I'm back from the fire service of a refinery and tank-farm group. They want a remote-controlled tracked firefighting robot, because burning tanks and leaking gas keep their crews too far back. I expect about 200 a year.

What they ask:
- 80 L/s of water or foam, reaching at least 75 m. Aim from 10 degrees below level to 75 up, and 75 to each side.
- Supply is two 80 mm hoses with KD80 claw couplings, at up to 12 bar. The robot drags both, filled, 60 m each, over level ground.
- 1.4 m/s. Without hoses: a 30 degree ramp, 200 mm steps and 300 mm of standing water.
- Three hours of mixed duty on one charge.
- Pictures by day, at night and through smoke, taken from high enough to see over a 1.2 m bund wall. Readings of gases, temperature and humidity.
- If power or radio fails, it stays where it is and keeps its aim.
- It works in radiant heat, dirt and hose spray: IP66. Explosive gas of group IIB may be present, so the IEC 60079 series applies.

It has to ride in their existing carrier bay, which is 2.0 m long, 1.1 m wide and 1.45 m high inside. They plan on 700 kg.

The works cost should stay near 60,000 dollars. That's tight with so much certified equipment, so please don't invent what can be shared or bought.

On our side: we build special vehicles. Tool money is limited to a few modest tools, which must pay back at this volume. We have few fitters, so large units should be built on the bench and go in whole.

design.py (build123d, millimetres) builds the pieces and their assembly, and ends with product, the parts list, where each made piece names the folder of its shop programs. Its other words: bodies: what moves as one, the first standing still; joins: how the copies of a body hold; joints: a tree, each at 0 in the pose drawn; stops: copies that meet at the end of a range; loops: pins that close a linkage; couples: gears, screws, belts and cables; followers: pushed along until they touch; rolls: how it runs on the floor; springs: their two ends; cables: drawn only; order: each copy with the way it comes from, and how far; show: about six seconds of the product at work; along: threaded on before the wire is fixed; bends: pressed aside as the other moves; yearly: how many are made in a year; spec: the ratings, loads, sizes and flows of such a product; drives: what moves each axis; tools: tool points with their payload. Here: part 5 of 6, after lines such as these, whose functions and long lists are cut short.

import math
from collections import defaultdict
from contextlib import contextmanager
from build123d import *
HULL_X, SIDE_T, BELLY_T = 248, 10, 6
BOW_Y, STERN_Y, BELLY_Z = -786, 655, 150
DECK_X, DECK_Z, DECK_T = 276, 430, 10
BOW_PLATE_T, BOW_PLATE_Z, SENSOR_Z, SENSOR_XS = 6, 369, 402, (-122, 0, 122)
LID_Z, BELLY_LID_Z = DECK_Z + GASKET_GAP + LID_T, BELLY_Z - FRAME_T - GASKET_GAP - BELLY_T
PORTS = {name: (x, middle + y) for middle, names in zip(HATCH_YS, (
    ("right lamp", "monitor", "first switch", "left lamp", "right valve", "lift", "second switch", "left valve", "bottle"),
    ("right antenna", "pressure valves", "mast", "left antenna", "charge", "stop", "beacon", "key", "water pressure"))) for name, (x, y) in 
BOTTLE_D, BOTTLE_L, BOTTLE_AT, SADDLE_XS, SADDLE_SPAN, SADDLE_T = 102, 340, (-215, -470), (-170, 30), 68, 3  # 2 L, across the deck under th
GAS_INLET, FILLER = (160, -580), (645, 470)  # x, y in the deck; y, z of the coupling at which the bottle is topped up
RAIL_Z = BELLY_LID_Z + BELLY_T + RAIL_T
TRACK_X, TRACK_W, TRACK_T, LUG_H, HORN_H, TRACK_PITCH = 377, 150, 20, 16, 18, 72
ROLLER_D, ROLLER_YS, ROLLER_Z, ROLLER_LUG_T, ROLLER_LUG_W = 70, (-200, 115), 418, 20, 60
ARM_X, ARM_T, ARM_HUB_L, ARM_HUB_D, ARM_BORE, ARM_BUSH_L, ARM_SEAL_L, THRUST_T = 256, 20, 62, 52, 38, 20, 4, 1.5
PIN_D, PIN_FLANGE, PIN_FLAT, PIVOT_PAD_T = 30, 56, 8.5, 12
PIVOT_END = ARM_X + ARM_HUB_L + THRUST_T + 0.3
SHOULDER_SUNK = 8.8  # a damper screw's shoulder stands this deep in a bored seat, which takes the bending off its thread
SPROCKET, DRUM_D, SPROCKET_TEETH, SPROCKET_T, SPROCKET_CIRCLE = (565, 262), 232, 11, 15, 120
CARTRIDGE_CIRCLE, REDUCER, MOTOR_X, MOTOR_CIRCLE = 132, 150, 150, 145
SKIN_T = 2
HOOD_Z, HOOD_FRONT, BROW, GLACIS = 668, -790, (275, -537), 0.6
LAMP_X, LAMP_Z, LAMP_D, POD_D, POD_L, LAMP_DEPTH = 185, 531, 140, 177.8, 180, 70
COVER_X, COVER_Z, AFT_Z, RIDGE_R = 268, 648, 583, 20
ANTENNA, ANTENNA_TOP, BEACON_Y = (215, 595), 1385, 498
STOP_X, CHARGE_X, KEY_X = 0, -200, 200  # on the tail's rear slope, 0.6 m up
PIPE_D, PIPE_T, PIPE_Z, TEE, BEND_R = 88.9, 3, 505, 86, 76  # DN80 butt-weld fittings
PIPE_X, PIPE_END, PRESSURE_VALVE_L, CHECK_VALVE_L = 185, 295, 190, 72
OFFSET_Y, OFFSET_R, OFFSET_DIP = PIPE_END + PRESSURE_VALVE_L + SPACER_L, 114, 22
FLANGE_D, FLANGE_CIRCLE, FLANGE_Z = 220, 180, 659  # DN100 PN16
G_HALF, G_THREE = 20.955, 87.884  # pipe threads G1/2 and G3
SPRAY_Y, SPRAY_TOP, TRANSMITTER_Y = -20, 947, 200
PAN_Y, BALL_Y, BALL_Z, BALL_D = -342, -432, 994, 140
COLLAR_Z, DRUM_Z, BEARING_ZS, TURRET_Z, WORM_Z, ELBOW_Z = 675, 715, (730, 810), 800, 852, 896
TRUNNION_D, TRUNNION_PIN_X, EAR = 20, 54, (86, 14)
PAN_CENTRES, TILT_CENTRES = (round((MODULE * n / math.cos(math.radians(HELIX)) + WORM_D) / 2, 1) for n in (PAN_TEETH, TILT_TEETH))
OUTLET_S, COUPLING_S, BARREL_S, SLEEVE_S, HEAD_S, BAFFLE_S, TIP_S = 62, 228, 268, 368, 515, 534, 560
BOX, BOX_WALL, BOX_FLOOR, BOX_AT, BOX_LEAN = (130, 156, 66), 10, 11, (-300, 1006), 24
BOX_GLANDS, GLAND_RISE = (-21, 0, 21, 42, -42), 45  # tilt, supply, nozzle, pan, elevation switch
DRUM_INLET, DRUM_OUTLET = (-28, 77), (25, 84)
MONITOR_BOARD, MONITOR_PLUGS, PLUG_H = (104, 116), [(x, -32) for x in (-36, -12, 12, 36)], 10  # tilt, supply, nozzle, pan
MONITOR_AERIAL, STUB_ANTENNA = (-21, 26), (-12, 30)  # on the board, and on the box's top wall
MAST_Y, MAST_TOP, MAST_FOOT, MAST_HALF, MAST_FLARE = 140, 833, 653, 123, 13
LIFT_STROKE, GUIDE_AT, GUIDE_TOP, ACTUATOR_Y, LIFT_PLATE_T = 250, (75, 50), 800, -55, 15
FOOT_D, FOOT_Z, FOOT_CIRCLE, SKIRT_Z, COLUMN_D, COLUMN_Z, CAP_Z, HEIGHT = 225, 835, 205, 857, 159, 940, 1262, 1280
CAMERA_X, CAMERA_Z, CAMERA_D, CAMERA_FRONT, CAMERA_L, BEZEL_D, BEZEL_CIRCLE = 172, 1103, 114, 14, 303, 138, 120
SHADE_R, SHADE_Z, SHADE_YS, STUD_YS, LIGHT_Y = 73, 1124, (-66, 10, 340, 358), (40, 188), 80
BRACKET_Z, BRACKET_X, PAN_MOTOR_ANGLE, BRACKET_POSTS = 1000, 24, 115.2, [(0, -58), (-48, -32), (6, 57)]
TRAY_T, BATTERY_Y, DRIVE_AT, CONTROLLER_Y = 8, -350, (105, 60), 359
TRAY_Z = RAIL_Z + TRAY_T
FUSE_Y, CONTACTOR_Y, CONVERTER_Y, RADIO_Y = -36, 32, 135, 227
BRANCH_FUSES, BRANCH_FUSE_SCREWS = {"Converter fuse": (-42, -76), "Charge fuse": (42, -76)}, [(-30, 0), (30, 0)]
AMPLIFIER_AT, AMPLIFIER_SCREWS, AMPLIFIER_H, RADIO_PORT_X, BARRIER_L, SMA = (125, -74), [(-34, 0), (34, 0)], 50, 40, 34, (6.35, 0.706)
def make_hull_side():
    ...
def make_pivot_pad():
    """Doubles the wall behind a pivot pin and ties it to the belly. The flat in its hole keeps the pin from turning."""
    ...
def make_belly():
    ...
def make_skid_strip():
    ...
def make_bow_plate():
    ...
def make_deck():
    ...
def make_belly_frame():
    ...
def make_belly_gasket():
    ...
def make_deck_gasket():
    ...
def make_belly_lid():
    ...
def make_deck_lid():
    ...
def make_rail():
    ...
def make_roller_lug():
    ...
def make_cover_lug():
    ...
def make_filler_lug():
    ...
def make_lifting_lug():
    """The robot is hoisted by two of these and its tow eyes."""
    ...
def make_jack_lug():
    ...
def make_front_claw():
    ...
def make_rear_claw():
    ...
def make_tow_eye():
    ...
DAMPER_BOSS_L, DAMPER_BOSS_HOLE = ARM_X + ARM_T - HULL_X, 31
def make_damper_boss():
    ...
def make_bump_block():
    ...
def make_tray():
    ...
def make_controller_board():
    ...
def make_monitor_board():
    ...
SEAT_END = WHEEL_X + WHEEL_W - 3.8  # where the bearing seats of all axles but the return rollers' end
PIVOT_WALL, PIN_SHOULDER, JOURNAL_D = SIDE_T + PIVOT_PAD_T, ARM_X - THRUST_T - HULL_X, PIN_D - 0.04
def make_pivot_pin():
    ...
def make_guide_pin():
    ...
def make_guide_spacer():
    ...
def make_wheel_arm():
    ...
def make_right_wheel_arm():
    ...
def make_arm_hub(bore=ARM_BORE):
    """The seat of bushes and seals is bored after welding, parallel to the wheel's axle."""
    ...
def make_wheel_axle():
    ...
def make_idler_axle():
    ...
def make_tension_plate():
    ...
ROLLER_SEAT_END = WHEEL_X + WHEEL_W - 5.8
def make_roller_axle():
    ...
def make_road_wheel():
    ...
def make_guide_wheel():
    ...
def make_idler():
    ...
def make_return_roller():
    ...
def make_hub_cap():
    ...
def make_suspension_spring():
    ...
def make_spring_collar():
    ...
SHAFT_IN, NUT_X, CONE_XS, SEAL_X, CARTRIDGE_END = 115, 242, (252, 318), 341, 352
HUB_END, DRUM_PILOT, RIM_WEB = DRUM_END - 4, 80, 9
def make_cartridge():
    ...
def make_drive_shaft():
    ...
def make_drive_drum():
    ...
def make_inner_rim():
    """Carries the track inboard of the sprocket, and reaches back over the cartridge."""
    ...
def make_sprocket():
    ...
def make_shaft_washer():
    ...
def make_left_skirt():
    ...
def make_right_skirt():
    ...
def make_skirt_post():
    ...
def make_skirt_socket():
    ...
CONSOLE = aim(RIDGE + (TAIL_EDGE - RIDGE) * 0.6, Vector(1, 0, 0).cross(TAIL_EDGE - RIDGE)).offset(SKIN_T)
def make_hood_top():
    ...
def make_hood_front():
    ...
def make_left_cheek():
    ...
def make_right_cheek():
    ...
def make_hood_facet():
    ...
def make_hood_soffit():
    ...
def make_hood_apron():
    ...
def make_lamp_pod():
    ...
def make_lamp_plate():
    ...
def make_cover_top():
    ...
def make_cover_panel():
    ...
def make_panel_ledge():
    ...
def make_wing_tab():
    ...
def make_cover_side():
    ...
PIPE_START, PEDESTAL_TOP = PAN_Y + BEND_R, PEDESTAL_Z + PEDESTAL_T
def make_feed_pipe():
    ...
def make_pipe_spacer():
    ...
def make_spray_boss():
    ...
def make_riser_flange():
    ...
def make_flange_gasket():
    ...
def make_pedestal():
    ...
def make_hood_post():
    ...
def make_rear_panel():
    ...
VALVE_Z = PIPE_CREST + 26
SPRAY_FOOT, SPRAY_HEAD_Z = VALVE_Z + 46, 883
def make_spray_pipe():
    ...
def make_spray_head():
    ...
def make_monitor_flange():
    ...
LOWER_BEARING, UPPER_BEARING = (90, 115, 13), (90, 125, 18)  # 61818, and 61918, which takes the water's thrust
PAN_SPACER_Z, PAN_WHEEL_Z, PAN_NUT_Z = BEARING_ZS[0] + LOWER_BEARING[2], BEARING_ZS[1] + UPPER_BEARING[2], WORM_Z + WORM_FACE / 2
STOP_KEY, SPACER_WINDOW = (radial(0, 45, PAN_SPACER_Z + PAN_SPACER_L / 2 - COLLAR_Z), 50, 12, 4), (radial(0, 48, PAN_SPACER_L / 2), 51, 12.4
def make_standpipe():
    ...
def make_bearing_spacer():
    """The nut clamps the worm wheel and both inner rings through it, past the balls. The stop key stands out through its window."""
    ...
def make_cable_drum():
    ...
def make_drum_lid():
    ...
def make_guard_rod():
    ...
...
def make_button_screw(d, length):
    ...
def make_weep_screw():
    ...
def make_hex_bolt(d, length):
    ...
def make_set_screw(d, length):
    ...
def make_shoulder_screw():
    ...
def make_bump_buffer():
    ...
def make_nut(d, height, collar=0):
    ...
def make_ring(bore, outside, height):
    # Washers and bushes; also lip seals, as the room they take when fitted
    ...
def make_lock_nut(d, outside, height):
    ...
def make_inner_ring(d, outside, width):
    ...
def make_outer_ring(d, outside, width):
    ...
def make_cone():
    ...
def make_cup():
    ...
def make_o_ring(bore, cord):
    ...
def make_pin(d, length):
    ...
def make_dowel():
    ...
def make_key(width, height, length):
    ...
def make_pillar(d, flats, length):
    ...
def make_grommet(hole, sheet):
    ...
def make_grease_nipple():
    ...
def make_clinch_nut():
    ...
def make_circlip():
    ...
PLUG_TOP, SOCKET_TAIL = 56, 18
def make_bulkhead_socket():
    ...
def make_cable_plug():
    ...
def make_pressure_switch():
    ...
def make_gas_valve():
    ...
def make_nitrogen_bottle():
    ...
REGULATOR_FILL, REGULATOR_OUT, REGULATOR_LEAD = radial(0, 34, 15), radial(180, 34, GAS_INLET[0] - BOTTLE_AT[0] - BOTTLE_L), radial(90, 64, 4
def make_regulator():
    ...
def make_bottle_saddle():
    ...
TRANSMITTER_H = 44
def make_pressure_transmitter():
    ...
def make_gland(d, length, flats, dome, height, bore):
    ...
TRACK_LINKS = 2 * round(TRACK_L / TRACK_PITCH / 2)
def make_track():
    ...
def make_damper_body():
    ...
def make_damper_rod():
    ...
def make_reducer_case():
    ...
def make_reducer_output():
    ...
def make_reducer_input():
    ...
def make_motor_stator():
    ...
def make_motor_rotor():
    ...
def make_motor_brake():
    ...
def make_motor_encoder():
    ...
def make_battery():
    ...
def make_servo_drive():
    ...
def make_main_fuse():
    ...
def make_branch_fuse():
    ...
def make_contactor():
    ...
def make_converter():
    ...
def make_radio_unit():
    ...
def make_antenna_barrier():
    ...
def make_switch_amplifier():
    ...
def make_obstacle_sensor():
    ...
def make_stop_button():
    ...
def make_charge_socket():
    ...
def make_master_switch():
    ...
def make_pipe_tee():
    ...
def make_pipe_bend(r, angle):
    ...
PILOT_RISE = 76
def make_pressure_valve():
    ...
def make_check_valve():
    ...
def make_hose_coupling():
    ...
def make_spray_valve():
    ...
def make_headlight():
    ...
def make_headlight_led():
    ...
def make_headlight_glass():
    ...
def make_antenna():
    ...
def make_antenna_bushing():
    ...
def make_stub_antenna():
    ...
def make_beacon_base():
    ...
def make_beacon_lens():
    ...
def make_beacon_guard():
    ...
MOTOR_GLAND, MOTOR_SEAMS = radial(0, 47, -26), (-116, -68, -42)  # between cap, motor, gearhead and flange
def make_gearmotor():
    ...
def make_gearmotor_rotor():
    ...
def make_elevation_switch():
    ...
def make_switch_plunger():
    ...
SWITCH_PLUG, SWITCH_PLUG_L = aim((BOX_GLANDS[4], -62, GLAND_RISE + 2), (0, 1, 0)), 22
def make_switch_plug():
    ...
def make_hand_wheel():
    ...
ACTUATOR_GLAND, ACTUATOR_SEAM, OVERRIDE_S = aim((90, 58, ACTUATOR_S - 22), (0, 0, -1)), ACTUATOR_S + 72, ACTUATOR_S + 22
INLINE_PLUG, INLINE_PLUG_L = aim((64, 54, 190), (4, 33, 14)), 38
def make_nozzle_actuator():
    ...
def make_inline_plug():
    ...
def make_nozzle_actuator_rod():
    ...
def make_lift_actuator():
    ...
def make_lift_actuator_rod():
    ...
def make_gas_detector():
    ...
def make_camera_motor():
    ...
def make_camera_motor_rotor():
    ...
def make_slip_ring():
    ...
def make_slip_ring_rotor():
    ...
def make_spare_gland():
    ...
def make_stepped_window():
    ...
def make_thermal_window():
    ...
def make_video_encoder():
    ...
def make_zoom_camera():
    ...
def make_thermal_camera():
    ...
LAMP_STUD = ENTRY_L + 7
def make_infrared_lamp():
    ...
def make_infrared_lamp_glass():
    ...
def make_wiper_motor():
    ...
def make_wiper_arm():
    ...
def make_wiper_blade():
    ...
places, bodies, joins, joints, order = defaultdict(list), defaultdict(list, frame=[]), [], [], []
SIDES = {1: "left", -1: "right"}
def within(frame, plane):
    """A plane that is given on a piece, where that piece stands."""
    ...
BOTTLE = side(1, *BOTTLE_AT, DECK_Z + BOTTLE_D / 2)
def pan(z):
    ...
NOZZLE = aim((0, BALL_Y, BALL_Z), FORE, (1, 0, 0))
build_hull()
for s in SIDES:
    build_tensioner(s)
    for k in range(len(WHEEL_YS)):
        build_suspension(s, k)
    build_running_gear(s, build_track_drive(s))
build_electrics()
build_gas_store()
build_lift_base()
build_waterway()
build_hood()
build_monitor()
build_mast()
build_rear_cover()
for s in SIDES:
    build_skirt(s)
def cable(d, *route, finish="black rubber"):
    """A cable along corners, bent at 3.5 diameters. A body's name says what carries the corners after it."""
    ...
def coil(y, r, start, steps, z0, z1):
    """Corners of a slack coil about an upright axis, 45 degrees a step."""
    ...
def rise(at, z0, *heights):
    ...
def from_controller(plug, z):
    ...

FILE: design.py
def through_lid(d, port, inside, outside):
    """A pigtail up to a socket in a deck lid, and the lead from its plug on; both come and go level."""
    cable(d, *inside, *rise(PORTS[port], inside[-1][2], LID_Z - SOCKET_TAIL))
    from_plug(d, port, *outside)


def from_plug(d, port, *route):
    cable(d, *rise(PORTS[port], LID_Z + PLUG_TOP, route[0][2]), *route)


def post(x, y):
    """From a terminal of the battery aft to y."""
    return [(x, BATTERY_Y + 210, RAIL_Z + 160), (x, y, RAIL_Z + 160)]


def branch(fuse, end, z):
    """From one end of a branch fuse up to z."""
    x, y = BRANCH_FUSES[fuse]
    return rise((x + 15 * end, y), TRAY_Z + 30, z)


def wire_power():
    fuse, contactor, drive = TRAY_Z + 38, TRAY_Z + 74, TRAY_Z + 65
    cable(11, *post(60, -90), *rise((22, FUSE_Y), 300, fuse))
    cable(11, *rise((-22, FUSE_Y), fuse, 288), *rise((-14, CONTACTOR_Y), 288, contactor))
    for s, name in SIDES.items():
        x, front, rear = s * DRIVE_AT[0], DRIVE_AT[1] - 60, DRIVE_AT[1] + 60
        cable(8, *rise((14, CONTACTOR_Y + 4 * s), contactor, 290 - 14 * s), *rise((x - 30 * s, front), 290 - 14 * s, drive))
        cable(8, *post(-60 + 4 * s, -100 - 10 * s), *rise((x, front), 318, drive))
        cable(5, *from_controller(f"{name} drive", 275), (s * 58, 100, 275), *rise((x + 30 * s, front), 275, drive))
        box = SPROCKET[0] - REDUCER / 2 - 210
        cable(16, *rise((x, rear), drive, 340), (s * MOTOR_X, box - 50, 340), (s * MOTOR_X, box, 340))
        cable(5, *rise((x + 30 * s, rear), drive, 345), *rise((s * MOTOR_X + 30 * s, box - 30), 345, SPROCKET[1] + 53))
        cable(6, *rise((x - 30 * s, rear), drive, SPROCKET[1] + 6), (s * MOTOR_X, box - 118, SPROCKET[1] + 6), (s * MOTOR_X, box - 86, SPROCKET[1] + 6))
    inlet, low = CONVERTER_Y - 37, TRAY_Z + 23
    cable(4, *rise((-26, FUSE_Y - 3), fuse, 225), *branch("Converter fuse", 1, 225)[::-1])
    cable(4, *branch("Converter fuse", -1, 212), (-44, FUSE_Y, 212), (-40, inlet - 30, low), (-24, inlet - 16, low), (-24, inlet, low))
    cable(9, *post(20, -110), *branch("Charge fuse", -1, 280)[::-1])
    cable(4, (DRIVE_AT[0], DRIVE_AT[1] - 52, drive - 5), (DRIVE_AT[0], 40, drive + 2), (40, 62, drive + 2), (24, 72, low), (24, inlet, low))
    cable(6, (0, CONVERTER_Y + 6, TRAY_Z + 45), (0, CONVERTER_Y + 6, 250), *from_controller("supply", 250)[::-1])
    cable(4, *from_controller("contactor", 262), (-20, 100, 262), (0, 95, TRAY_Z + 55), (0, CONTACTOR_Y + 29, TRAY_Z + 51))
    cable(5, *from_controller("battery", 350), (-20, -80, 350), *post(-20, -110)[::-1])
    cable(5, *from_controller("radio", 235), *rise((20, RADIO_Y + 20), 235, TRAY_Z + 40))

def wire_deck():
    valve, pilot, tail = VALVE_Z + 23, PIPE_Z + PILOT_RISE, 540
    for s, name in SIDES.items():
        lamp = s * (LAMP_X - 50)
        through_lid(6, f"{name} lamp", from_controller(f"{name} lamp", 372), [(s * 120, -420, 582), (lamp, -520, LAMP_Z), (lamp, HOOD_FRONT + 54, LAMP_Z)])
        through_lid(5, f"{name} valve", from_controller(f"{name} valve", 386), [(s * 140, 20, valve), (s * 140, 90, valve), (s * PIPE_X, 90, valve), (s * PIPE_X, SPRAY_Y + 62, valve)])
        through_lid(4, f"{name} antenna", rise((s * RADIO_PORT_X, RADIO_Y), TRAY_Z + 40 + BARRIER_L, 396), [(s * 90, 520, AFT_Z - 10), (s * ANTENNA[0], 550, AFT_Z - 10), (s * ANTENNA[0], ANTENNA[1] - 6, AFT_Z - 10)])
        from_plug(4, "pressure valves", (s * 110, PIPE_END - 35, pilot), (s * PIPE_X, PIPE_END - 35, pilot), (s * PIPE_X, PIPE_END, pilot))
    cable(3, *from_controller("pressure valves", 340), (-30, 200, 370), *rise(PORTS["monitor"], 370, LID_Z - SOCKET_TAIL))  # to the elevation switch, and back from it
    cable(3, *rise(PORTS["monitor"], LID_Z - SOCKET_TAIL, 392), (-44, -90, 392), (-44, 280, 392), *rise(PORTS["pressure valves"], 392, LID_Z - SOCKET_TAIL))
    cable(3, *from_controller("pressure valves", 340), *rise(PORTS["pressure valves"], 380, LID_Z - SOCKET_TAIL))
    tails = BOW_Y - BOW_PLATE_T + 36
    cable(4, *from_controller("sensors", 358), (44, 200, SENSOR_Z), (44, -600, SENSOR_Z), (0, -690, SENSOR_Z), (0, tails, SENSOR_Z))
    for s in SIDES:
        cable(3, (s * 3, tails, SENSOR_Z), (s * 3, tails + 20, SENSOR_Z), (s * SENSOR_XS[2], tails + 20, SENSOR_Z), (s * SENSOR_XS[2], tails, SENSOR_Z))
    behind = lambda x, depth: [CONSOLE.from_local_coords((x, 0, -v)) for v in (depth + 16, depth)]
    through_lid(6, "beacon", from_controller("beacon", 350), rise((0, BEACON_Y), 555, AFT_Z + SKIN_T))
    through_lid(6, "stop", from_controller("stop", 360), [(STOP_X, 620, tail), *behind(STOP_X, 40)])
    through_lid(9, "charge", [*branch("Charge fuse", 1, 270), (0, 0, 345), (-40, 250, 356)], [(-66, 520, 560), (CHARGE_X, 640, 560), *behind(CHARGE_X, 24)])
    amplifier = lambda dx, z: rise((AMPLIFIER_AT[0] + dx, AMPLIFIER_AT[1]), TRAY_Z + AMPLIFIER_H, z)
    cable(4, *post(100, -110), *amplifier(-18, RAIL_Z + 160)[::-1])
    for port, dx, z in (("first switch", -6, 352), ("second switch", 6, 364)):
        cable(4, *amplifier(dx, z), *rise(PORTS[port], z, LID_Z - 45))
    through_lid(4, "key", [*amplifier(18, 365), (74, 200, 365)], [(66, 520, 558), (KEY_X, 620, 558), *behind(KEY_X, 40)])
    motor = MAST_Y + ACTUATOR_Y - 43
    through_lid(6, "lift", from_controller("lift", 385), [(0, motor - 50, 540), (0, motor - 20, 540)])


def wire_pressures():
    """The three transmitters, and the nitrogen's two steel lines."""
    at = lambda port, *steps: [within(BOTTLE.offset(BOTTLE_L), port).offset(v).origin for v in steps]
    lead = at(REGULATOR_LEAD, 20, 0)
    through_lid(4, "bottle", [*from_controller("sensors", 344), (10, 200, 380)], [(60, -200, lead[0].Z), *lead])
    cable(4, *from_controller("sensors", 310), *rise(PORTS["water pressure"], 370, LID_Z - SOCKET_TAIL))
    for s in SIDES:
        from_plug(4, "water pressure", (s * 30, 330, 598), (s * 130, 250, 636), *rise((s * PIPE_X, TRANSMITTER_Y), 636, VALVE_Z + TRANSMITTER_H))
    outlet, low = at(REGULATOR_OUT, 0)[0], DECK_Z + 6
    cable(6, outlet, *rise(GAS_INLET, outlet.Z, DECK_Z + 26), finish="stainless steel")
    cable(3, *at(REGULATOR_FILL, 0, 16), (140, -390, low), (140, 474, low), (105, 474, low), (105, 474, 520), (70, 480, 520), (70, 515, 520), (0, 580, FILLER[1]), (0, FILLER[0] - 10, FILLER[1]), finish="stainless steel")


def wire_monitor():
    box = within(pan(ELBOW_Z), BOX_PAD)

    def from_box(k):
        """From a plug of the monitor board out through gland k."""
        x, y = MONITOR_PLUGS[k]
        return [box.from_local_coords(q) for q in ((x, y, BOX_FLOOR + 13.6 + PLUG_H), (x, y, GLAND_RISE + 2), (BOX_GLANDS[k], -60, GLAND_RISE + 2), (BOX_GLANDS[k], -BOX[1] / 2 - 44, GLAND_RISE + 2))]

    inlet, outlet = ((x, PAN_Y + y) for x, y in (DRUM_INLET, DRUM_OUTLET))
    slack = coil(PAN_Y, 81, 157.5, 13, DRUM_Z + 20, TURRET_Z - 36)
    through_lid(6, "monitor", from_controller("monitor", 376), [*rise((0, PAN_Y + FLANGE_D / 2 + 9), 570, 690), (*inlet, DRUM_Z + 8), *slack[:7],
                                                                "turret", *slack[7:], *rise(outlet, TURRET_Z - 28, 835), *from_box(1)[::-1]])
    x, z = STUB_ANTENNA[0], STUB_ANTENNA[1] + 2
    cable(2, "turret", *map(box.from_local_coords, [*rise(MONITOR_AERIAL, BOX_FLOOR + 15, z + 4), (x, 56, z + 4), (x, 61, z), (x, BOX[1] / 2 - BOX_WALL, z)]))
    pan_motor, tilt_motor = motor_face(within(pan(TURRET_Z), PAN_WORM), False), motor_face(within(within(pan(ELBOW_Z), TILT_PAD), TILT_WORM), True)
    to_gland = lambda motor: [within(motor, MOTOR_GLAND).offset(v).origin for v in (22, 0)]
    along = lambda fitting, *steps: [within(NOZZLE, fitting).offset(v).origin for v in steps]
    cable(6, "turret", *from_box(0), (80, -250, 876), (88, -340, 866), (70, -405, 866), (47, -425, 868), *to_gland(tilt_motor))
    cable(6, "turret", *from_box(3), (-86, -214, 908), (-PAN_CENTRES - 10, -340, 900), (-76, -422, 898), (-6, -434, 890), *to_gland(pan_motor))
    cable(5, "turret", *from_box(2), (-6, -168, 930), (84, -172, 990), (82, -300, 1040), (100, -400, 1046), "barrel", (84, -530, 1040),
          *along(INLINE_PLUG, -18, 0))
    cable(5, "barrel", *along(INLINE_PLUG, INLINE_PLUG_L, 104), (86, -700, 1140), (90, -672, 1085), *along(ACTUATOR_GLAND, 36, 0))
    switch, plug = within(within(pan(ELBOW_Z), TILT_PAD), TILT_SWITCH), within(box, SWITCH_PLUG)
    cable(4, "turret", *[plug.offset(v).origin for v in (0, -56)], (84, -212, 918), (84, -290, 1022), (96, -376, 1056), *[switch.offset(SWITCH_L + v).origin for v in (18, 0)])
    cable(2, "turret", *[plug.offset(SWITCH_PLUG_L + v).origin for v in (0, 20)], *[box.from_local_coords((BOX_GLANDS[1], y, GLAND_RISE + 2)) for y in (-20, BOX_WALL - BOX[1] / 2)])


def wire_mast():
    slack = coil(MAST_Y + 28, 28, 22.5, 48, 540, 760)
    through_lid(7, "mast", from_controller("mast", 330), [(40, 200, 530), *slack[:25], "lift", *slack[25:], *rise((0, MAST_Y), 790, SPINDLE_TOP - 40)])
    cable(4, *from_controller("camera motors", 320), *rise(PORTS["mast"], 390, LID_Z - SOCKET_TAIL))
    cable(4, "lift", (0, MAST_Y, 806), (-10, MAST_Y, 790), (-70, MAST_Y + 12, 790), (-70, MAST_Y - 5, 790))
    ring, (x, y) = SPINDLE_TOP + 15, PAN_MOTOR
    cable(3, "column", *rise((2, MAST_Y + 2), ring, 1018), (10, MAST_Y + 36, 1030), (10, MAST_Y + 40, 1088), *rise((x, MAST_Y + y), 1088, BRACKET_Z + 70))
    cable(3, "column", *rise((-2, MAST_Y + 2), ring, 1018), (-64, MAST_Y, 1018), (-64, MAST_Y, BRACKET_Z + TILT_MOTOR_Z), (BRACKET_X - 70, MAST_Y, BRACKET_Z + TILT_MOTOR_Z))
    for s in SIDES:
        x = -10 + 2 * s
        cable(3, "column", *rise((2 * s, MAST_Y - 2), ring, 1018), (x, MAST_Y - 48, 1030), (x, MAST_Y - 52, CAMERA_Z + 10), "cameras", (x, MAST_Y - 30, CAMERA_Z + 50),
              *rise((x, MAST_Y), CAMERA_Z + 42, CAMERA_Z), (s * (CAMERA_X - 27), MAST_Y, CAMERA_Z))
    inner, encoder = 27 - CAMERA_X, CAMERA_FRONT + CAMERA_L - 116
    cable(2, "cameras", (-inner, MAST_Y + 3, CAMERA_Z - 3), (inner + 2, MAST_Y + 3, CAMERA_Z - 3), (inner + 2, MAST_Y + 22, CAMERA_Z - 8), (inner - 10, encoder, CAMERA_Z - 12))
    cable(2, "cameras", (-CAMERA_X - 12, encoder - 50, CAMERA_Z - 12), (-CAMERA_X - 12, encoder, CAMERA_Z - 12))
    cable(2, "column", *rise((0, MAST_Y - 3), ring, 1016), (-10, MAST_Y - 52, 1028), (-10, MAST_Y - 56, CAMERA_Z + 10), "cameras", (-10, MAST_Y - 30, CAMERA_Z + 54), *rise((-10, MAST_Y + 2), CAMERA_Z + 46, CAMERA_Z + 3),
          (inner + 2, MAST_Y + 2, CAMERA_Z + 3), (inner + 2, MAST_Y + 22, CAMERA_Z), (inner - 20, encoder, CAMERA_Z - 8))
    cable(3, "cameras", (inner, LIGHT_Y, CAMERA_Z - 8), (inner + 13, LIGHT_Y, CAMERA_Z - 8), (inner + 9, LIGHT_Y, CAMERA_Z - 36), (-CAMERA_X, LIGHT_Y, CAMERA_Z - CAMERA_D / 2 - ENTRY_COLLAR + LAMP_STUD + 1))
    cable(3, "cameras", *rise((-CAMERA_X, LIGHT_Y), CAMERA_Z + SLED_DROP, CAMERA_Z + 91), (10 - CAMERA_X, 56, CAMERA_Z + 88), (10 - CAMERA_X, 38, CAMERA_Z + 66), (-CAMERA_X, 22, CAMERA_Z + BEZEL_CIRCLE / 2),
          (-CAMERA_X, CAMERA_FRONT - 4, CAMERA_Z + BEZEL_CIRCLE / 2))


wire_power()
wire_deck()
wire_pressures()
wire_monitor()
wire_mast()


def copies(name, piece):
    return [place * piece for place in places[name]]


if __name__ == "__main__":
    assembly = Compound(children=[
        *copies("Belly", make_belly()),  # Belly
        *copies("Belly frame", make_belly_frame()),  # Belly frame
        *copies("Hull side", make_hull_side()),  # Hull side
        *copies("Pivot pad", make_pivot_pad()),  # Pivot pad
        *copies("Deck", make_deck()),  # Deck
        *copies("Bow plate", make_bow_plate()),  # Bow plate
        *copies("Tow eye", make_tow_eye()),  # Tow eye
        *copies("Filler lug", make_filler_lug()),  # Filler lug
        *copies("Roller lug", make_roller_lug()),  # Roller lug
        *copies("Roller axle", make_roller_axle()),  # Roller axle
        *copies("Skirt post", make_skirt_post()),  # Skirt post
        *copies("Damper boss", make_damper_boss()),  # Damper boss
        *copies("Bump block", make_bump_block()),  # Bump block
        *copies("Bump buffer", make_bump_buffer()),  # Bump buffer
        *copies("Front claw", make_front_claw()),  # Front claw
        *copies("Rear claw", make_rear_claw()),  # Rear claw
        *copies("Jack lug", make_jack_lug()),  # Jack lug
        *copies("Lifting lug", make_lifting_lug()),  # Lifting lug
        *copies("Cover lug", make_cover_lug()),  # Cover lug
        *copies("Skid strip", make_skid_strip()),  # Skid strip
        *copies("Button screw M6x10, thread lock", make_button_screw(6, 10)),  # Button screw M6x10, thread lock
        *copies("Obstacle sensor", make_obstacle_sensor()),  # Obstacle sensor
        *copies("Fill valve", make_gas_valve()),  # Fill valve
        *copies("Relief valve", make_gas_valve()),  # Relief valve
        *copies("Gas inlet", make_gas_valve()),  # Gas inlet
        *copies("Bottle filler", make_gas_valve()),  # Bottle filler
        *copies("Nitrogen bottle", make_nitrogen_bottle()),  # Nitrogen bottle
        *copies("Regulator", make_regulator()),  # Regulator
        *copies("Bottle saddle", make_bottle_saddle()),  # Bottle saddle
        *copies("Guide pin", make_guide_pin()),  # Guide pin
        *copies("O-ring 50x2", make_o_ring(50, 2)),  # O-ring 50x2
        *copies("Washer M16", make_ring(17, 30, 3)),  # Washer M16
        *copies("Lock nut M16", make_nut(16, 14.8, 4.8)),  # Lock nut M16
        *copies("Pivot pin", make_pivot_pin()),  # Pivot pin
        *copies("Tension plate", make_tension_plate()),  # Tension plate
        *copies("Idler axle", make_idler_axle()),  # Idler axle
        *copies("Thick washer M10", make_ring(10.5, 25, 4)),  # Thick washer M10
        *copies("Screw M12x90, thread lock", make_cap_screw(12, 90)),  # Screw M12x90, thread lock
        *copies("Wheel arm", make_wheel_arm()),  # Wheel arm
        *copies("Right wheel arm", make_right_wheel_arm()),  # Right wheel arm
        *copies("Wheel axle", make_wheel_axle()),  # Wheel axle
        *copies("Arm hub", make_arm_hub()),  # Arm hub
        *copies("Arm bush", make_ring(PIN_D + 0.04, ARM_BORE + 0.05, ARM_BUSH_L)),  # Arm bush
        *copies("Arm seal", make_ring(JOURNAL_D, ARM_BORE, ARM_SEAL_L)),  # Arm seal
        *copies("Thrust washer", make_ring(32, 54, THRUST_T)),  # Thrust washer
        *copies("Grease nipple", make_grease_nipple()),  # Grease nipple
        *copies("Large washer M16", make_ring(17, 50, 3)),  # Large washer M16
        *copies("Damper body", make_damper_body()),  # Damper body
        *copies("Damper rod", make_damper_rod()),  # Damper rod
        *copies("Suspension spring", make_suspension_spring()),  # Suspension spring
        *copies("Spring collar", make_spring_collar()),  # Spring collar
        *copies("Shoulder screw", make_shoulder_screw()),  # Shoulder screw
        *copies("Axle nut M16, thread lock", make_nut(16, 8)),  # Axle nut M16, thread lock
        *copies("Reducer case", make_reducer_case()),  # Reducer case
        *copies("Reducer output", make_reducer_output()),  # Reducer output
        *copies("Reducer input", make_reducer_input()),  # Reducer input
        *copies("Motor stator", make_motor_stator()),  # Motor stator
        *copies("Motor rotor", make_motor_rotor()),  # Motor rotor
        *copies("Motor brake", make_motor_brake()),  # Motor brake
        *copies("Motor encoder", make_motor_encoder()),  # Motor encoder
        *copies("Screw M8x25, thread lock", make_cap_screw(8, 25)),  # Screw M8x25, thread lock
        *copies("Cartridge", make_cartridge()),  # Cartridge
        *copies("Bearing 32009 cone", make_cone()),  # Bearing 32009 cone
        *copies("Bearing 32009 cup", make_cup()),  # Bearing 32009 cup
        *copies("Shaft seal", make_ring(55, 75, 10)),  # Shaft seal
        *copies("Drive shaft", make_drive_shaft()),  # Drive shaft
        *copies("Lock nut KM9", make_lock_nut(45, 65, 10)),  # Lock nut KM9
        *copies("Key 12x8x110", make_key(12, 8, 110)),  # Key 12x8x110
        *copies("Stop key", make_key(12, 12, STOP_KEY[1])),  # Stop key
        *copies("O-ring 150x2", make_o_ring(150, 2)),  # O-ring 150x2
        *copies("Bonded seal M10", make_ring(10.7, 16, 1.5)),  # Bonded seal M10
        *copies("Screw M10x40, thread lock", make_cap_screw(10, 40)),  # Screw M10x40, thread lock
        *copies("Key 14x9x56", make_key(14, 9, 56)),  # Key 14x9x56
        *copies("Drive drum", make_drive_drum()),  # Drive drum
        *copies("Sprocket", make_sprocket()),  # Sprocket
        *copies("Inner rim", make_inner_rim()),  # Inner rim
        *copies("Shaft washer", make_shaft_washer()),  # Shaft washer
        *copies("Screw M12x30, thread lock", make_cap_screw(12, 30)),  # Screw M12x30, thread lock
        *copies("Guide spacer", make_guide_spacer()),  # Guide spacer
        *copies("Idler", make_idler()),  # Idler
        *copies("Bearing 6005 inner ring", make_inner_ring(25, 47, 12)),  # Bearing 6005 inner ring
        *copies("Bearing 6005 outer ring", make_outer_ring(25, 47, 12)),  # Bearing 6005 outer ring
        *copies("Hub cap", make_hub_cap()),  # Hub cap
        *copies("Screw M4x20, thread lock", make_cap_screw(4, 20)),  # Screw M4x20, thread lock
        *copies("Guide wheel", make_guide_wheel()),  # Guide wheel
        *copies("Road wheel", make_road_wheel()),  # Road wheel
        *copies("Return roller", make_return_roller()),  # Return roller
        *copies("Bearing 6002 inner ring", make_inner_ring(15, 32, 9)),  # Bearing 6002 inner ring
        *copies("Bearing 6002 outer ring", make_outer_ring(15, 32, 9)),  # Bearing 6002 outer ring
        *copies("Washer M10", make_ring(10.5, 20, 2)),  # Washer M10
        *copies("Axle nut M10, thread lock", make_nut(10, 5)),  # Axle nut M10, thread lock
        *copies("Track", make_track()),  # Track
        *copies("Belly lid", make_belly_lid()),  # Belly lid
        *copies("Rail", make_rail()),  # Rail
        *copies("Belly gasket", make_belly_gasket()),  # Belly gasket
        *copies("Battery", make_battery()),  # Battery
        *copies("Screw M8x16, thread lock", make_cap_screw(8, 16)),  # Screw M8x16, thread lock
        *copies("Tray", make_tray()),  # Tray
        *copies("Servo drive", make_servo_drive()),  # Servo drive
        *copies("Screw M5x12, thread lock", make_cap_screw(5, 12)),  # Screw M5x12, thread lock
        *copies("Main fuse", make_main_fuse()),  # Main fuse
        *copies("Converter fuse", make_branch_fuse()),  # Converter fuse
        *copies("Charge fuse", make_branch_fuse()),  # Charge fuse
        *copies("Contactor", make_contactor()),  # Contactor
        *copies("Converter", make_converter()),  # Converter
        *copies("Radio unit", make_radio_unit()),  # Radio unit
        *copies("Antenna barrier", make_antenna_barrier()),  # Antenna barrier
        *copies("Switch amplifier", make_switch_amplifier()),  # Switch amplifier
        *copies("Pillar M3x10", make_pillar(3, 5, 10)),  # Pillar M3x10
        *copies("Controller board", make_controller_board()),  # Controller board
        *copies("Screw M3x6, thread lock", make_cap_screw(3, 6)),  # Screw M3x6, thread lock
        *copies("Screw M8x20, thread lock", make_cap_screw(8, 20)),  # Screw M8x20, thread lock
        *copies("Bolt M8x16, thread lock", make_hex_bolt(8, 16)),  # Bolt M8x16, thread lock
        *copies("Deck gasket", make_deck_gasket()),  # Deck gasket
        *copies("Deck lid", make_deck_lid()),  # Deck lid
        *copies("Signal socket", make_bulkhead_socket()),  # Signal socket
        *copies("Signal plug", make_cable_plug()),  # Signal plug
        *copies("Antenna socket", make_bulkhead_socket()),  # Antenna socket
        *copies("Antenna plug", make_cable_plug()),  # Antenna plug
        *copies("Power socket", make_bulkhead_socket()),  # Power socket
        *copies("Power plug", make_cable_plug()),  # Power plug
        *copies("Pressure switch", make_pressure_switch()),  # Pressure switch
        *copies("Lift base", make_lift_base()),  # Lift base
        *copies("Guide tube", make_guide_tube()),  # Guide tube
        *copies("Guide bridge", make_guide_bridge()),  # Guide bridge
        *copies("Guide bush", make_ring(25.15, BUSH_SEAT[0] + 0.05, BUSH_SEAT[1])),  # Guide bush
        *copies("Washer M8", make_ring(8.4, 16, 1.6)),  # Washer M8
        *copies("Lift actuator", make_lift_actuator()),  # Lift actuator
        *copies("Lift actuator rod", make_lift_actuator_rod()),  # Lift actuator rod
        *copies("Pipe tee", make_pipe_tee()),  # Pipe tee
        *copies("Pipe spacer", make_pipe_spacer()),  # Pipe spacer
        *copies("Pipe bend", make_pipe_bend(BEND_R, 90)),  # Pipe bend
        *copies("Offset bend", make_pipe_bend(OFFSET_R, 45)),  # Offset bend
        *copies("Pressure valve", make_pressure_valve()),  # Pressure valve
        *copies("Feed pipe", make_feed_pipe()),  # Feed pipe
        *copies("Rear panel", make_rear_panel()),  # Rear panel
        *copies("Spray boss", make_spray_boss()),  # Spray boss
        *copies("Check valve", make_check_valve()),  # Check valve
        *copies("Pedestal", make_pedestal()),  # Pedestal
        *copies("Riser flange", make_riser_flange()),  # Riser flange
        *copies("Hood post", make_hood_post()),  # Hood post
        *copies("Screw M10x20, thread lock", make_cap_screw(10, 20)),  # Screw M10x20, thread lock
        *copies("Spray valve", make_spray_valve()),  # Spray valve
        *copies("Pressure transmitter", make_pressure_transmitter()),  # Pressure transmitter
        *copies("Hose coupling", make_hose_coupling()),  # Hose coupling
        *copies("Stop button", make_stop_button()),  # Stop button
        *copies("Charge socket", make_charge_socket()),  # Charge socket
        *copies("Master switch", make_master_switch()),  # Master switch
        *copies("Ring nut M22", make_ring(22, 30, 6)),  # Ring nut M22
        *copies("Cover top", make_cover_top()),  # Cover top
        *copies("Cover side", make_cover_side()),  # Cover side
        *copies("Cover panel", make_cover_panel()),  # Cover panel
        *copies("Panel ledge", make_panel_ledge()),  # Panel ledge
        *copies("Wing tab", make_wing_tab()),  # Wing tab
        *copies("Clinch nut M6", make_clinch_nut()),  # Clinch nut M6
        *copies("Beacon base", make_beacon_base()),  # Beacon base
        *copies("Beacon lens", make_beacon_lens()),  # Beacon lens
        *copies("Beacon guard", make_beacon_guard()),  # Beacon guard
        *copies("Antenna", make_antenna()),  # Antenna
        *copies("Thin nut M12, thread lock", make_nut(12, 6)),  # Thin nut M12, thread lock
        *copies("Button screw M8x12, thread lock", make_button_screw(8, 12)),  # Button screw M8x12, thread lock
        *copies("Hood top", make_hood_top()),  # Hood top
        *copies("Lamp pod", make_lamp_pod()),  # Lamp pod
        *copies("Lamp plate", make_lamp_plate()),  # Lamp plate
        *copies("Hood front", make_hood_front()),  # Hood front
        *copies("Left cheek", make_left_cheek()),  # Left cheek
        *copies("Hood facet", make_hood_facet()),  # Hood facet
        *copies("Hood apron", make_hood_apron()),  # Hood apron
        *copies("Hood soffit", make_hood_soffit()),  # Hood soffit
        *copies("Right cheek", make_right_cheek()),  # Right cheek
        *copies("Grommet 16x3", make_grommet(16, 3)),  # Grommet 16x3
        *copies("Headlight", make_headlight()),  # Headlight
        *copies("Headlight glass", make_headlight_glass()),  # Headlight glass
        *copies("Headlight LED", make_headlight_led()),  # Headlight LED
        *copies("Screw M6x12, stainless, thread lock", make_cap_screw(6, 12)),  # Screw M6x12, stainless, thread lock
        *copies("Spray pipe", make_spray_pipe()),  # Spray pipe
        *copies("Spray head", make_spray_head()),  # Spray head
        *copies("Flange gasket", make_flange_gasket()),  # Flange gasket
        *copies("Monitor flange", make_monitor_flange()),  # Monitor flange
        *copies("Stud M16x50", make_pin(16, 50)),  # Stud M16x50
        *copies("O-ring 80x2", make_o_ring(80, 2)),  # O-ring 80x2
        *copies("Standpipe", make_standpipe()),  # Standpipe
        *copies("Set screw M8x20, thread lock", make_set_screw(8, 20)),  # Set screw M8x20, thread lock
        *copies("Set screw M8x16, thread lock", make_set_screw(8, 16)),  # Set screw M8x16, thread lock
        *copies("Cable drum", make_cable_drum()),  # Cable drum
        *copies("Guard rod", make_guard_rod()),  # Guard rod
        *copies("Bearing 61818 inner ring", make_inner_ring(*LOWER_BEARING)),  # Bearing 61818 inner ring
        *copies("Bearing 61818 outer ring", make_outer_ring(*LOWER_BEARING)),  # Bearing 61818 outer ring
        *copies("Bearing spacer", make_bearing_spacer()),  # Bearing spacer
        *copies("Bearing 61918 inner ring", make_inner_ring(*UPPER_BEARING)),  # Bearing 61918 inner ring
        *copies("Bearing 61918 outer ring", make_outer_ring(*UPPER_BEARING)),  # Bearing 61918 outer ring
        *copies("Pan housing", make_pan_housing()),  # Pan housing
        *copies("Stop bar", make_stop_bar()),  # Stop bar
        *copies("Button screw M8x18, thread lock", make_button_screw(8, 18)),  # Button screw M8x18, thread lock
        *copies("Bearing 7002 inner ring", make_inner_ring(15, 32, 9)),  # Bearing 7002 inner ring
        *copies("Bearing 7002 outer ring", make_outer_ring(15, 32, 9)),  # Bearing 7002 outer ring
        *copies("Drum lid", make_drum_lid()),  # Drum lid
        *copies("Screw M4x16, thread lock", make_cap_screw(4, 16)),  # Screw M4x16, thread lock
        *copies("Key 8x7x25", make_key(8, 7, 25)),  # Key 8x7x25
        *copies("Pan worm wheel", make_pan_worm_wheel()),  # Pan worm wheel
        *copies("Lock nut KM17", make_lock_nut(85, 110, 16)),  # Lock nut KM17
        *copies("O-ring 74x3.5", make_o_ring(74, 3.5)),  # O-ring 74x3.5
        *copies("Elbow", make_elbow()),  # Elbow
        *copies("Seal sleeve", make_seal_sleeve()),  # Seal sleeve
        *copies("Weep screw", make_weep_screw()),  # Weep screw
        *copies("Drain plug", make_set_screw(6, 10)),  # Drain plug
        *copies("Button screw M6x20, thread lock", make_button_screw(6, 20)),  # Button screw M6x20, thread lock
        *copies("Worm", make_worm()),  # Worm
        *copies("Bearing 7004 inner ring", make_inner_ring(20, 42, 12)),  # Bearing 7004 inner ring
        *copies("Bearing 7004 outer ring", make_outer_ring(20, 42, 12)),  # Bearing 7004 outer ring
        *copies("Worm shim", make_ring(34, 41.8, WORM_SHIM_T)),  # Worm shim
        *copies("Gearmotor", make_gearmotor()),  # Gearmotor
        *copies("Gearmotor rotor", make_gearmotor_rotor()),  # Gearmotor rotor
        *copies("Screw M5x16, thread lock", make_cap_screw(5, 16)),  # Screw M5x16, thread lock
        *copies("Worm seal", make_ring(12, 22, 5)),  # Worm seal
        *copies("Hand wheel", make_hand_wheel()),  # Hand wheel
        *copies("Pin 4x24", make_pin(4, 24)),  # Pin 4x24
        *copies("Trunnion bush", make_ring(TRUNNION_D + 0.04, 23.05, 17.8)),  # Trunnion bush
        *copies("O-ring 135x5", make_o_ring(135, 5)),  # O-ring 135x5
        *copies("Ball", make_ball()),  # Ball
        *copies("Trunnion", make_trunnion()),  # Trunnion
        *copies("Tilt housing", make_tilt_housing()),  # Tilt housing
        *copies("Tilt shaft", make_tilt_shaft()),  # Tilt shaft
        *copies("Key 6x6x36", make_key(6, 6, 36)),  # Key 6x6x36
        *copies("Tilt worm wheel", make_tilt_worm_wheel()),  # Tilt worm wheel
        *copies("Tilt cam", make_tilt_cam()),  # Tilt cam
        *copies("Elevation switch", make_elevation_switch()),  # Elevation switch
        *copies("Switch plunger", make_switch_plunger()),  # Switch plunger
        *copies("Switch plug", make_switch_plug()),  # Switch plug
        *copies("Dowel 8x50", make_dowel()),  # Dowel 8x50
        *copies("Tilt cover", make_tilt_cover()),  # Tilt cover
        *copies("Cover bush", make_ring(TRUNNION_D + 0.04, 23.05, 15)),  # Cover bush
        *copies("Box bracket", make_box_bracket()),  # Box bracket
        *copies("Control box", make_control_box()),  # Control box
        *copies("Washer M6", make_ring(6.4, 12, 1.6)),  # Washer M6
        *copies("Screw M6x25, thread lock", make_cap_screw(6, 25)),  # Screw M6x25, thread lock
        *copies("Monitor board", make_monitor_board()),  # Monitor board
        *copies("Gland M12", make_gland(12, 10, 15, 16.7, 22, 6.5)),  # Gland M12
        *copies("Antenna bushing", make_antenna_bushing()),  # Antenna bushing
        *copies("Stub antenna", make_stub_antenna()),  # Stub antenna
        *copies("Control box gasket", make_control_box_gasket()),  # Control box gasket
        *copies("Control box lid", make_control_box_lid()),  # Control box lid
        *copies("Timing shim", make_ring(BALL_THREAD + 0.2, 96, SHIM_T)),  # Timing shim
        *copies("O-ring 85x2", make_o_ring(85, 2)),  # O-ring 85x2
        *copies("Outlet", make_outlet()),  # Outlet
        *copies("Ball guard", make_ball_guard()),  # Ball guard
        *copies("O-ring 73x2", make_o_ring(73, 2)),  # O-ring 73x2
        *copies("Nozzle coupling", make_nozzle_coupling()),  # Nozzle coupling
        *copies("Spider", make_spider()),  # Spider
        *copies("Baffle stem", make_baffle_stem()),  # Baffle stem

        *copies("Screw M8x20, stainless, thread lock", make_cap_screw(8, 20)),  # Screw M8x20, stainless, thread lock
        *copies("Nozzle barrel", make_nozzle_barrel()),  # Nozzle barrel
        *copies("O-ring 82x3.5", make_o_ring(82, 3.5)),  # O-ring 82x3.5
        *copies("Guide band", make_ring(BAND_GROOVE, BAND_GROOVE + 2 * BAND_T, BAND_W)),  # Guide band
        *copies("Nozzle sleeve", make_nozzle_sleeve()),  # Nozzle sleeve
        *copies("Fog head", make_fog_head()),  # Fog head
        *copies("Baffle", make_baffle()),  # Baffle
        *copies("Button screw M8x35, stainless, thread lock", make_button_screw(8, 35)),  # Button screw M8x35, stainless, thread lock
        *copies("Link spacer", make_link_spacer()),  # Link spacer
        *copies("Nozzle actuator", make_nozzle_actuator()),  # Nozzle actuator
        *copies("Nozzle actuator rod", make_nozzle_actuator_rod()),  # Nozzle actuator rod
        *copies("Inline plug", make_inline_plug()),  # Inline plug
        *copies("Wedge washer M6", make_ring(6.5, 10.8, 1.8)),  # Wedge washer M6
        *copies("Screw M6x55", make_cap_screw(6, 55)),  # Screw M6x55
        *copies("Lift plate", make_lift_plate()),  # Lift plate
        *copies("Guide rod", make_guide_rod()),  # Guide rod
        *copies("Gas detector", make_gas_detector()),  # Gas detector
        *copies("Detector box", make_detector_box()),  # Detector box
        *copies("Camera foot", make_camera_foot()),  # Camera foot
        *copies("Camera base", make_camera_base()),  # Camera base
        *copies("Spindle", make_spindle()),  # Spindle
        *copies("Gland M20", make_gland(20, 15, 24, 24, 32, 7.5)),  # Gland M20
        *copies("Spare gland", make_spare_gland()),  # Spare gland
        *copies("Screw M8x35, thread lock", make_cap_screw(8, 35)),  # Screw M8x35, thread lock
        *copies("Column", make_column()),  # Column
        *copies("Column hub", make_column_hub()),  # Column hub
        *copies("Tilt boss", make_tilt_boss()),  # Tilt boss
        *copies("Boss flange", make_boss_flange()),  # Boss flange
        *copies("Bearing 6010 inner ring", make_inner_ring(50, 80, 16)),  # Bearing 6010 inner ring
        *copies("Bearing 6010 outer ring", make_outer_ring(50, 80, 16)),  # Bearing 6010 outer ring
        *copies("Column seal", make_ring(58, 80, 8)),  # Column seal
        *copies("Camera seal", make_ring(30, 47, 7)),  # Camera seal
        *copies("Key 6x6x16", make_key(6, 6, 16)),  # Key 6x6x16
        *copies("Pan gear", make_pan_gear()),  # Pan gear
        *copies("Circlip 50", make_circlip()),  # Circlip 50
        *copies("Slip ring", make_slip_ring()),  # Slip ring
        *copies("Slip ring rotor", make_slip_ring_rotor()),  # Slip ring rotor
        *copies("Button screw M4x10, thread lock", make_button_screw(4, 10)),  # Button screw M4x10, thread lock
        *copies("Pillar M4x40", make_pillar(4, 7, PILLAR_L)),  # Pillar M4x40
        *copies("Mesh shim", make_ring(4.3, 9, MESH_SHIM_T)),  # Mesh shim
        *copies("Motor bracket", make_motor_bracket()),  # Motor bracket
        *copies("Camera motor", make_camera_motor()),  # Camera motor
        *copies("Camera motor rotor", make_camera_motor_rotor()),  # Camera motor rotor
        *copies("Screw M3x8, thread lock", make_cap_screw(3, 8)),  # Screw M3x8, thread lock
        *copies("Pinion", make_pinion()),  # Pinion
        *copies("Set screw M4x6, thread lock", make_set_screw(4, 6)),  # Set screw M4x6, thread lock
        *copies("Screw M4x10, thread lock", make_cap_screw(4, 10)),  # Screw M4x10, thread lock
        *copies("Tilt gear", make_tilt_gear()),  # Tilt gear
        *copies("Cross shaft", make_cross_shaft()),  # Cross shaft
        *copies("Set screw M6x10, thread lock", make_set_screw(6, 10)),  # Set screw M6x10, thread lock
        *copies("Cable sleeve 11", make_ring(8, 11.2, 6)),  # Cable sleeve 11
        *copies("Column cap", make_column_cap()),  # Column cap
        *copies("O-ring 151x2", make_o_ring(151, 2)),  # O-ring 151x2
        *copies("Thermal housing", make_thermal_housing()),  # Thermal housing
        *copies("Window ring", make_window_ring()),  # Window ring
        *copies("Camera hub", make_camera_hub()),  # Camera hub
        *copies("Shade stud", make_shade_stud()),  # Shade stud
        *copies("Thermal window", make_thermal_window()),  # Thermal window
        *copies("Window guard", make_window_guard()),  # Window guard
        *copies("Bezel", make_bezel()),  # Bezel
        *copies("Screw M5x20, thread lock", make_cap_screw(5, 20)),  # Screw M5x20, thread lock
        *copies("Housing cap", make_housing_cap()),  # Housing cap
        *copies("O-ring 106.4x1.5", make_o_ring(106.4, 1.5)),  # O-ring 106.4x1.5
        *copies("Camera sled", make_camera_sled()),  # Camera sled
        *copies("Thermal camera", make_thermal_camera()),  # Thermal camera
        *copies("Button screw M4x8, thread lock", make_button_screw(4, 8)),  # Button screw M4x8, thread lock
        *copies("Sunshade", make_sunshade()),  # Sunshade
        *copies("Set screw M6x16, thread lock", make_set_screw(6, 16)),  # Set screw M6x16, thread lock
        *copies("Zoom housing", make_zoom_housing()),  # Zoom housing
        *copies("Zoom window", make_stepped_window()),  # Zoom window
        *copies("Flush bezel", make_flush_bezel()),  # Flush bezel
        *copies("Wiper motor", make_wiper_motor()),  # Wiper motor
        *copies("Wiper arm", make_wiper_arm()),  # Wiper arm
        *copies("Wiper blade", make_wiper_blade()),  # Wiper blade
        *copies("Infrared lamp", make_infrared_lamp()),  # Infrared lamp
        *copies("Infrared lamp glass", make_infrared_lamp_glass()),  # Infrared lamp glass
        *copies("Thin nut M12x1.5, thread lock", make_nut(12, 6)),  # Thin nut M12x1.5, thread lock
        *copies("Entry boss", make_entry_boss()),  # Entry boss
        *copies("Zoom camera", make_zoom_camera()),  # Zoom camera
        *copies("Video encoder", make_video_encoder()),  # Video encoder
        *copies("Left skirt", make_left_skirt()),  # Left skirt
        *copies("Skirt socket", make_skirt_socket()),  # Skirt socket
        *copies("Set screw M8x10, thread lock", make_set_screw(8, 10)),  # Set screw M8x10, thread lock
        *copies("Right skirt", make_right_skirt()),  # Right skirt
    ])


# ======================================================================= product
def thread(is_male, d, pitch, a, b):
    a, b = ((0, 0, v) if isinstance(v, (int, float)) else tuple(v) for v in (a, b))
    return {"male": is_male, "d": d, "pitch": pitch, "from": list(a), "to": list(b)}


def male(d, pitch, a, b):
    return [thread(True, d, pitch, a, b)]


def female(d, pitch, a, b):
    return [thread(False, d, pitch, a, b)]


def axle_thread(shoulder, d=16, washer=3, length=14):
    return male(d, COARSE[d], shoulder + washer, shoulder + length)


def tapped(plane, points, d, depth):
    """Tapped holes that go into a face of a bought unit; a negative depth goes along the plane's normal."""
    return [thread(False, d, COARSE[d], plane.from_local_coords((*q, 0)), plane.from_local_coords((*q, -depth))) for q in points]


def made(material, finish, *names, **more):
    return {name: {"folder": name.lower().replace(" ", "_"), "material": material, "finish": finish, **more} for name in names}


def bought(what, finish, **parts):
    """The parts of one bought unit, each with its grams, or with its grams and threads."""
    return {name.replace("_", " "): {"bought": what, "finish": finish, **({"grams": v[0], "threads": v[1]} if isinstance(v, tuple) else {"grams": v})} for name, v in parts.items()}


def one(name, what, finish, grams, threads=None, **more):
    return {name: {"bought": what, "finish": finish, "grams": grams, **({"threads": threads} if threads else {}), **more}}


STANDARDS = {"Screw": "ISO4762", "Button screw": "ISO7380", "Bolt": "ISO4017", "Set screw": "ISO4026", "Washer": "ISO7089", "Lock nut": "ISO7040", "Axle nut": "ISO4035", "Thin nut": "ISO4035",
             "Pin": "ISO2338", "Clinch nut": "CLINCH", "O-ring": "ORING"}


def standard_parts():
    parts = {}
    for name in places:
        kind, _, size = name.split(",")[0].rpartition(" ")
        if kind in STANDARDS and not size.startswith("KM"):
            parts[name] = {"bought": f"{STANDARDS[kind]} {size}", **({} if kind in ("Clinch nut", "O-ring") else {"finish": "stainless steel" if "stainless" in name or kind == "Pin" else "black zinc flake"})}
    return parts


MILD, S355, STAINLESS, ALLOY, ALUMINIUM, CASTING = "mild steel S235", "structural steel S355", "stainless steel 304", "alloy steel 42CrMo4", "aluminium 6061-T6", "aluminium A356"
RED, BLACK, GREY, DARK, POLISHED, ZINC = "#e0141a paint", "#232323 paint", "#a3a3a3 paint", "#484848 paint", "stainless steel", "zinc steel"
ANODISED, G_PITCH = "#1c1c1c anodised", 1.814
MOTOR = "brushless servo motor 64 V 4.6 kW 14.6 N m 3000 rpm, 130 frame, with 16 N m spring brake 24 V, encoder and thermistor"
CONNECTORS = {"Signal": "12 ways of 10 A, keyed, Ex d", "Antenna": "coaxial 50 ohm, Ex i", "Power": "2 ways of 40 A and 2 pilots, keyed, Ex d"}

pieces = {
    **standard_parts(),
    **made(MILD, BLACK, "Hull side", "Belly", "Deck", "Bow plate", "Skid strip", "Belly frame", "Belly lid", "Deck lid", "Rail", "Roller lug", "Cover lug", "Lifting lug", "Pivot pad", "Lift base", "Guide tube"),
    **made(S355, BLACK, "Damper boss", threads=female(10, 1.5, DAMPER_BOSS_L - SHOULDER_SUNK, DAMPER_BOSS_L - DAMPER_BOSS_HOLE)),
    **made(S355, BLACK, "Tow eye", "Tension plate", "Front claw", "Rear claw", "Jack lug", "Cartridge", "Skirt post"),
    **made(S355, BLACK, "Idler axle", threads=axle_thread(SEAT_END - HULL_X)),
    **made("rubber EPDM", "black rubber", "Belly gasket", "Deck gasket", "Flange gasket"),
    **made("foam", "black rubber", "Control box gasket"),  # closed-cell EPDM
    **made("aluminium 5052-H32", "aluminium", "Tray", "Motor bracket", "Camera sled"),
    **made("FR4", "green", "Controller board", "Monitor board"),
    **made(ALLOY, "nickel", "Pivot pin", threads=male(16, 2, -PIVOT_WALL - 2.5, -PIVOT_WALL - 24) + axle_thread(PIVOT_END - HULL_X)),
    **made(ALLOY, "nickel", "Guide pin", threads=male(16, 2, -PIVOT_WALL - 2.5, -PIVOT_WALL - 24) + axle_thread(SEAT_END - HULL_X)),
    **made(ALLOY, "blackened steel", "Drive shaft", threads=male(45, 1.5, NUT_X - 2, CONE_XS[0] + 1) + female(12, 1.75, HUB_END - 1, HUB_END - 35)),
    **made(S355, BLACK, "Roller axle", threads=axle_thread(ROLLER_SEAT_END - HULL_X - ROLLER_LUG_T, 10, 2, 10)),
    **made(S355, BLACK, "Wheel arm", "Arm hub"),
    **made(S355, BLACK, "Wheel axle", threads=axle_thread(SEAT_END - ARM_X)),
    **made(ALUMINIUM, ANODISED, "Road wheel", "Guide wheel", "Idler", "Return roller", "Inner rim"),
    **made(S355, "#777777 paint", "Drive drum"),
    **made(MILD, ZINC, "Guide spacer", "Shaft washer"),
    **made(ALUMINIUM, DARK, "Hub cap"),
    **made(ALUMINIUM, "aluminium", "Spring collar", threads=female(28, 1.5, 0, 10)),
    **made("spring steel", BLACK, "Suspension spring"),
    **made("wear steel 450 HB", BLACK, "Sprocket"),
    **made("steel DC01", GREY, "Left skirt", "Right skirt", "Cover top", "Cover side", "Cover panel"),
    **made(MILD, GREY, "Skirt socket", "Panel ledge", "Wing tab"),
    **made("steel DC01", RED, "Hood top", "Hood front", "Left cheek", "Right cheek", "Hood facet", "Hood soffit", "Hood apron", "Lamp plate"),
    **made(MILD, RED, "Lamp pod"),
    **made(STAINLESS, POLISHED, "Feed pipe", "Pipe spacer", "Riser flange", "Pedestal", "Rear panel", "Stop bar", "Box bracket"),
    **made("stainless spring steel 301", POLISHED, "Guard rod"),
    **made(ALLOY, "nickel", "Tilt shaft"),
    **made(STAINLESS, POLISHED, "Spray boss", threads=female(G_HALF, G_PITCH, 26, 4)),
    **made(STAINLESS, POLISHED, "Hood post", threads=female(6, 1, HOOD_Z - PEDESTAL_TOP, HOOD_Z - PEDESTAL_TOP - 15)),
    **made(STAINLESS, POLISHED, "Baffle stem", threads=female(8, 1.25, SPIDER_S + SPIDER_T, SPIDER_S + SPIDER_T + 21) + female(8, 1.25, BAFFLE_S, BAFFLE_S - 21)),
    **made(STAINLESS, POLISHED, "Guide rod", threads=female(8, 1.25, ROD_L, ROD_L - 21)),
    **made(STAINLESS, POLISHED, "Shade stud", threads=female(4, 0.7, STUD_L, STUD_L - 13)),
    **made(STAINLESS, BLACK, "Spray pipe", threads=male(G_HALF, G_PITCH, -4, -14) + male(G_HALF, G_PITCH, SPRAY_HEAD_Z - SPRAY_FOOT + 4, SPRAY_HEAD_Z - SPRAY_FOOT + 14)),
    **made("stainless steel 420", BLACK, "Trunnion"),
    **made("brass C360", "brass", "Spray head", threads=female(G_HALF, G_PITCH, 0, 22)),
    **made(STAINLESS, POLISHED, "Seal sleeve"),
    **made(ALUMINIUM, ANODISED, "Monitor flange"),
    **made(ALUMINIUM, RED, "Standpipe", threads=male(85, 2, PAN_NUT_Z + 3.5 - COLLAR_Z, PAN_NUT_Z + 16.5 - COLLAR_Z)),
    **made("PA12", "#2a2a2a plastic", "Cable drum", "Drum lid"),
    **made(CASTING, RED, "Pan housing", "Elbow", "Tilt housing"),
    **made(ALUMINIUM, RED, "Tilt cover"),
    **made("stainless steel 420", POLISHED, "Worm", "Spider"),
    **made(ALUMINIUM, ANODISED, "Ball", threads=male(BALL_THREAD, 2, OUTLET_S - SHIM_T + 4, OUTLET_S + 20)),
    **made(CASTING, RED, "Outlet", threads=female(BALL_THREAD, 2, OUTLET_S + 4, OUTLET_S + 21) + male(NOZZLE_THREAD, 2, COUPLING_S + 4, SPIDER_S)),
    **made(ALUMINIUM, ANODISED, "Nozzle coupling", threads=female(NOZZLE_THREAD, 2, COUPLING_S + 4, BARREL_S - 4.3)),
    **made(ALUMINIUM, RED, "Nozzle barrel", inside=ANODISED, threads=male(NOZZLE_THREAD, 2, SPIDER_S + SPIDER_T, BARREL_S - 4)),
    **made(ALUMINIUM, ANODISED, "Nozzle sleeve", threads=male(110, 2, HEAD_S + 4, HEAD_S + 14)),
    **made(ALUMINIUM, ANODISED, "Fog head", threads=female(110, 2, HEAD_S, HEAD_S + 11)),
    **made(ALUMINIUM, ANODISED, "Ball guard", "Baffle", "Link spacer"),
    **made(ALUMINIUM, BLACK, "Control box", "Control box lid"),
    **made(ALUMINIUM, "aluminium", "Lift plate"),
    **made(STAINLESS, "#b4b2b2 paint", "Detector box"),
    **made(STAINLESS, POLISHED, "Camera foot", "Camera base"),
    **made(STAINLESS, POLISHED, "Spindle", threads=female(20, 1.5, -SPINDLE_SPIGOT, GLAND_THREAD - SPINDLE_SPIGOT)),
    **made(STAINLESS, POLISHED, "Column hub", "Tilt boss", "Cross shaft", "Camera hub", "Thermal housing", "Zoom housing", "Window ring", "Bezel", "Window guard",
           "Flush bezel", "Housing cap", "Sunshade"),
    **made(STAINLESS, POLISHED, "Column", threads=female(154, 2, CAP_Z - COLUMN_Z - CAP_THREAD - 1, CAP_Z - COLUMN_Z - 4)),
    **made(STAINLESS, POLISHED, "Column cap", threads=male(154, 2, -4, -CAP_THREAD)),
    **made("steel C45", "blackened steel", "Pan gear", "Tilt gear", "Pinion"),
    **made(STAINLESS, POLISHED, "Entry boss", "Tilt cam", "Boss flange"),
    **made(ALUMINIUM, "aluminium", "Bearing spacer"),
    **made(S355, BLACK, "Bump block", "Right wheel arm"),
    **made(MILD, BLACK, "Guide bridge", "Filler lug"),
    **one("Track", f"flame-retardant rubber track {TRACK_W} x {TRACK_PITCH} x {TRACK_LINKS}, with steel cores and cords", "#1e1e1e rubber", 33000, material="rubber CR"),
    **bought("oil damper 240 x 65 with threaded body and spring seat", BLACK, Damper_body=(380, male(28, 1.5, 170, 204)), Damper_rod=190),
    **one("Shoulder screw", "ISO 7379 shoulder screw 12 x 25, M10, with locking patch", "blackened steel", 46, male(10, 1.5, -SHOULDER_SUNK, -SHOULDER_SUNK - 16)),
    **one("Bump buffer", "polyurethane buffer 20 x 15, 90 Shore A, 3 kN at 5 mm, on an M6 stud", "black rubber", 10, male(6, 1, 0, -10), material="TPU"),
    **one("Screw M12x90, thread lock", "socket cap screw M12 x 90, class 10.9, threaded to the head, with locking patch", "black zinc flake", 85, male(12, 1.75, 0, -90), material=ALLOY),
    **one("Dowel 8x50", "hardened pull-out dowel ISO 8735, 8 m6 x 50, stainless", POLISHED, 18, material="stainless steel 420"),
    **one("Stud M16x50", "threaded stud M16 x 50, class 8.8, with locking patch", "black zinc flake", 67, male(16, 2, 0, 50), material="steel C45"),
    **one("Arm bush", "bronze bush 30 x 38 x 20", "bronze", 75, material="phosphor bronze"),
    **one("Arm seal", "grease seal 30 x 38 x 4 NBR", "black rubber", 3, material="rubber NBR"),
    **one("Thrust washer", "bronze thrust washer 32 x 54 x 1.5", "bronze", 19, material="phosphor bronze"),
    **one("Large washer M16", "large washer ISO 7093, 17 x 50 x 3", "black zinc flake", 41, material="steel C45"),
    **one("Grease nipple", "grease nipple DIN 71412 A, M6, stainless", POLISHED, 3, male(6, 1, 0, -5), material=STAINLESS),
    **one("Pan worm wheel", "throated worm wheel, module 2.5, 48 teeth, centrifugally cast CuSn12, stepped hub, bore 90 with keyway", "bronze", 1030, material="phosphor bronze"),
    **one("Tilt worm wheel", "throated worm wheel, module 2.5, 24 teeth, centrifugally cast CuAl10Fe5Ni5, bore 20 with keyway", "bronze", 435, material="bronze CuAl10Fe5Ni5"),
    **one("Timing shim", "laminated shim ring 88 x 96 x 1, peeled to suit", "aluminium", 2, material="aluminium 1050-H14"),
    **one("Worm shim", "laminated shim ring 34 x 41.8 x 1, layers of 0.05, peeled to suit", POLISHED, 2, material=STAINLESS),
    **one("Circlip 50", "circlip DIN 471, 50 x 2", "blackened steel", 10, material="spring steel", flexible=True),
    **one("Trunnion bush", "bronze bush 20 x 23 x 18", "bronze", 16, material="phosphor bronze"),
    **one("Cover bush", "bronze bush 20 x 23 x 15", "bronze", 13, material="phosphor bronze"),
    **one("Guide bush", "bronze bush 25 x 32 x 80, bore 25.15 as fitted", "bronze", 220, material="phosphor bronze"),
    **one("Guide band", "guide strip 10 x 1.5, carbon-filled PTFE, cut for a bore of 88", "black plastic", 9, material="PTFE", flexible=True),
    **bought("tapered roller bearing 32009", "steel", Bearing_32009_cone=220, Bearing_32009_cup=120),
    **bought("stainless ball bearing 61818-2RS", POLISHED, Bearing_61818_inner_ring=110, Bearing_61818_outer_ring=170),
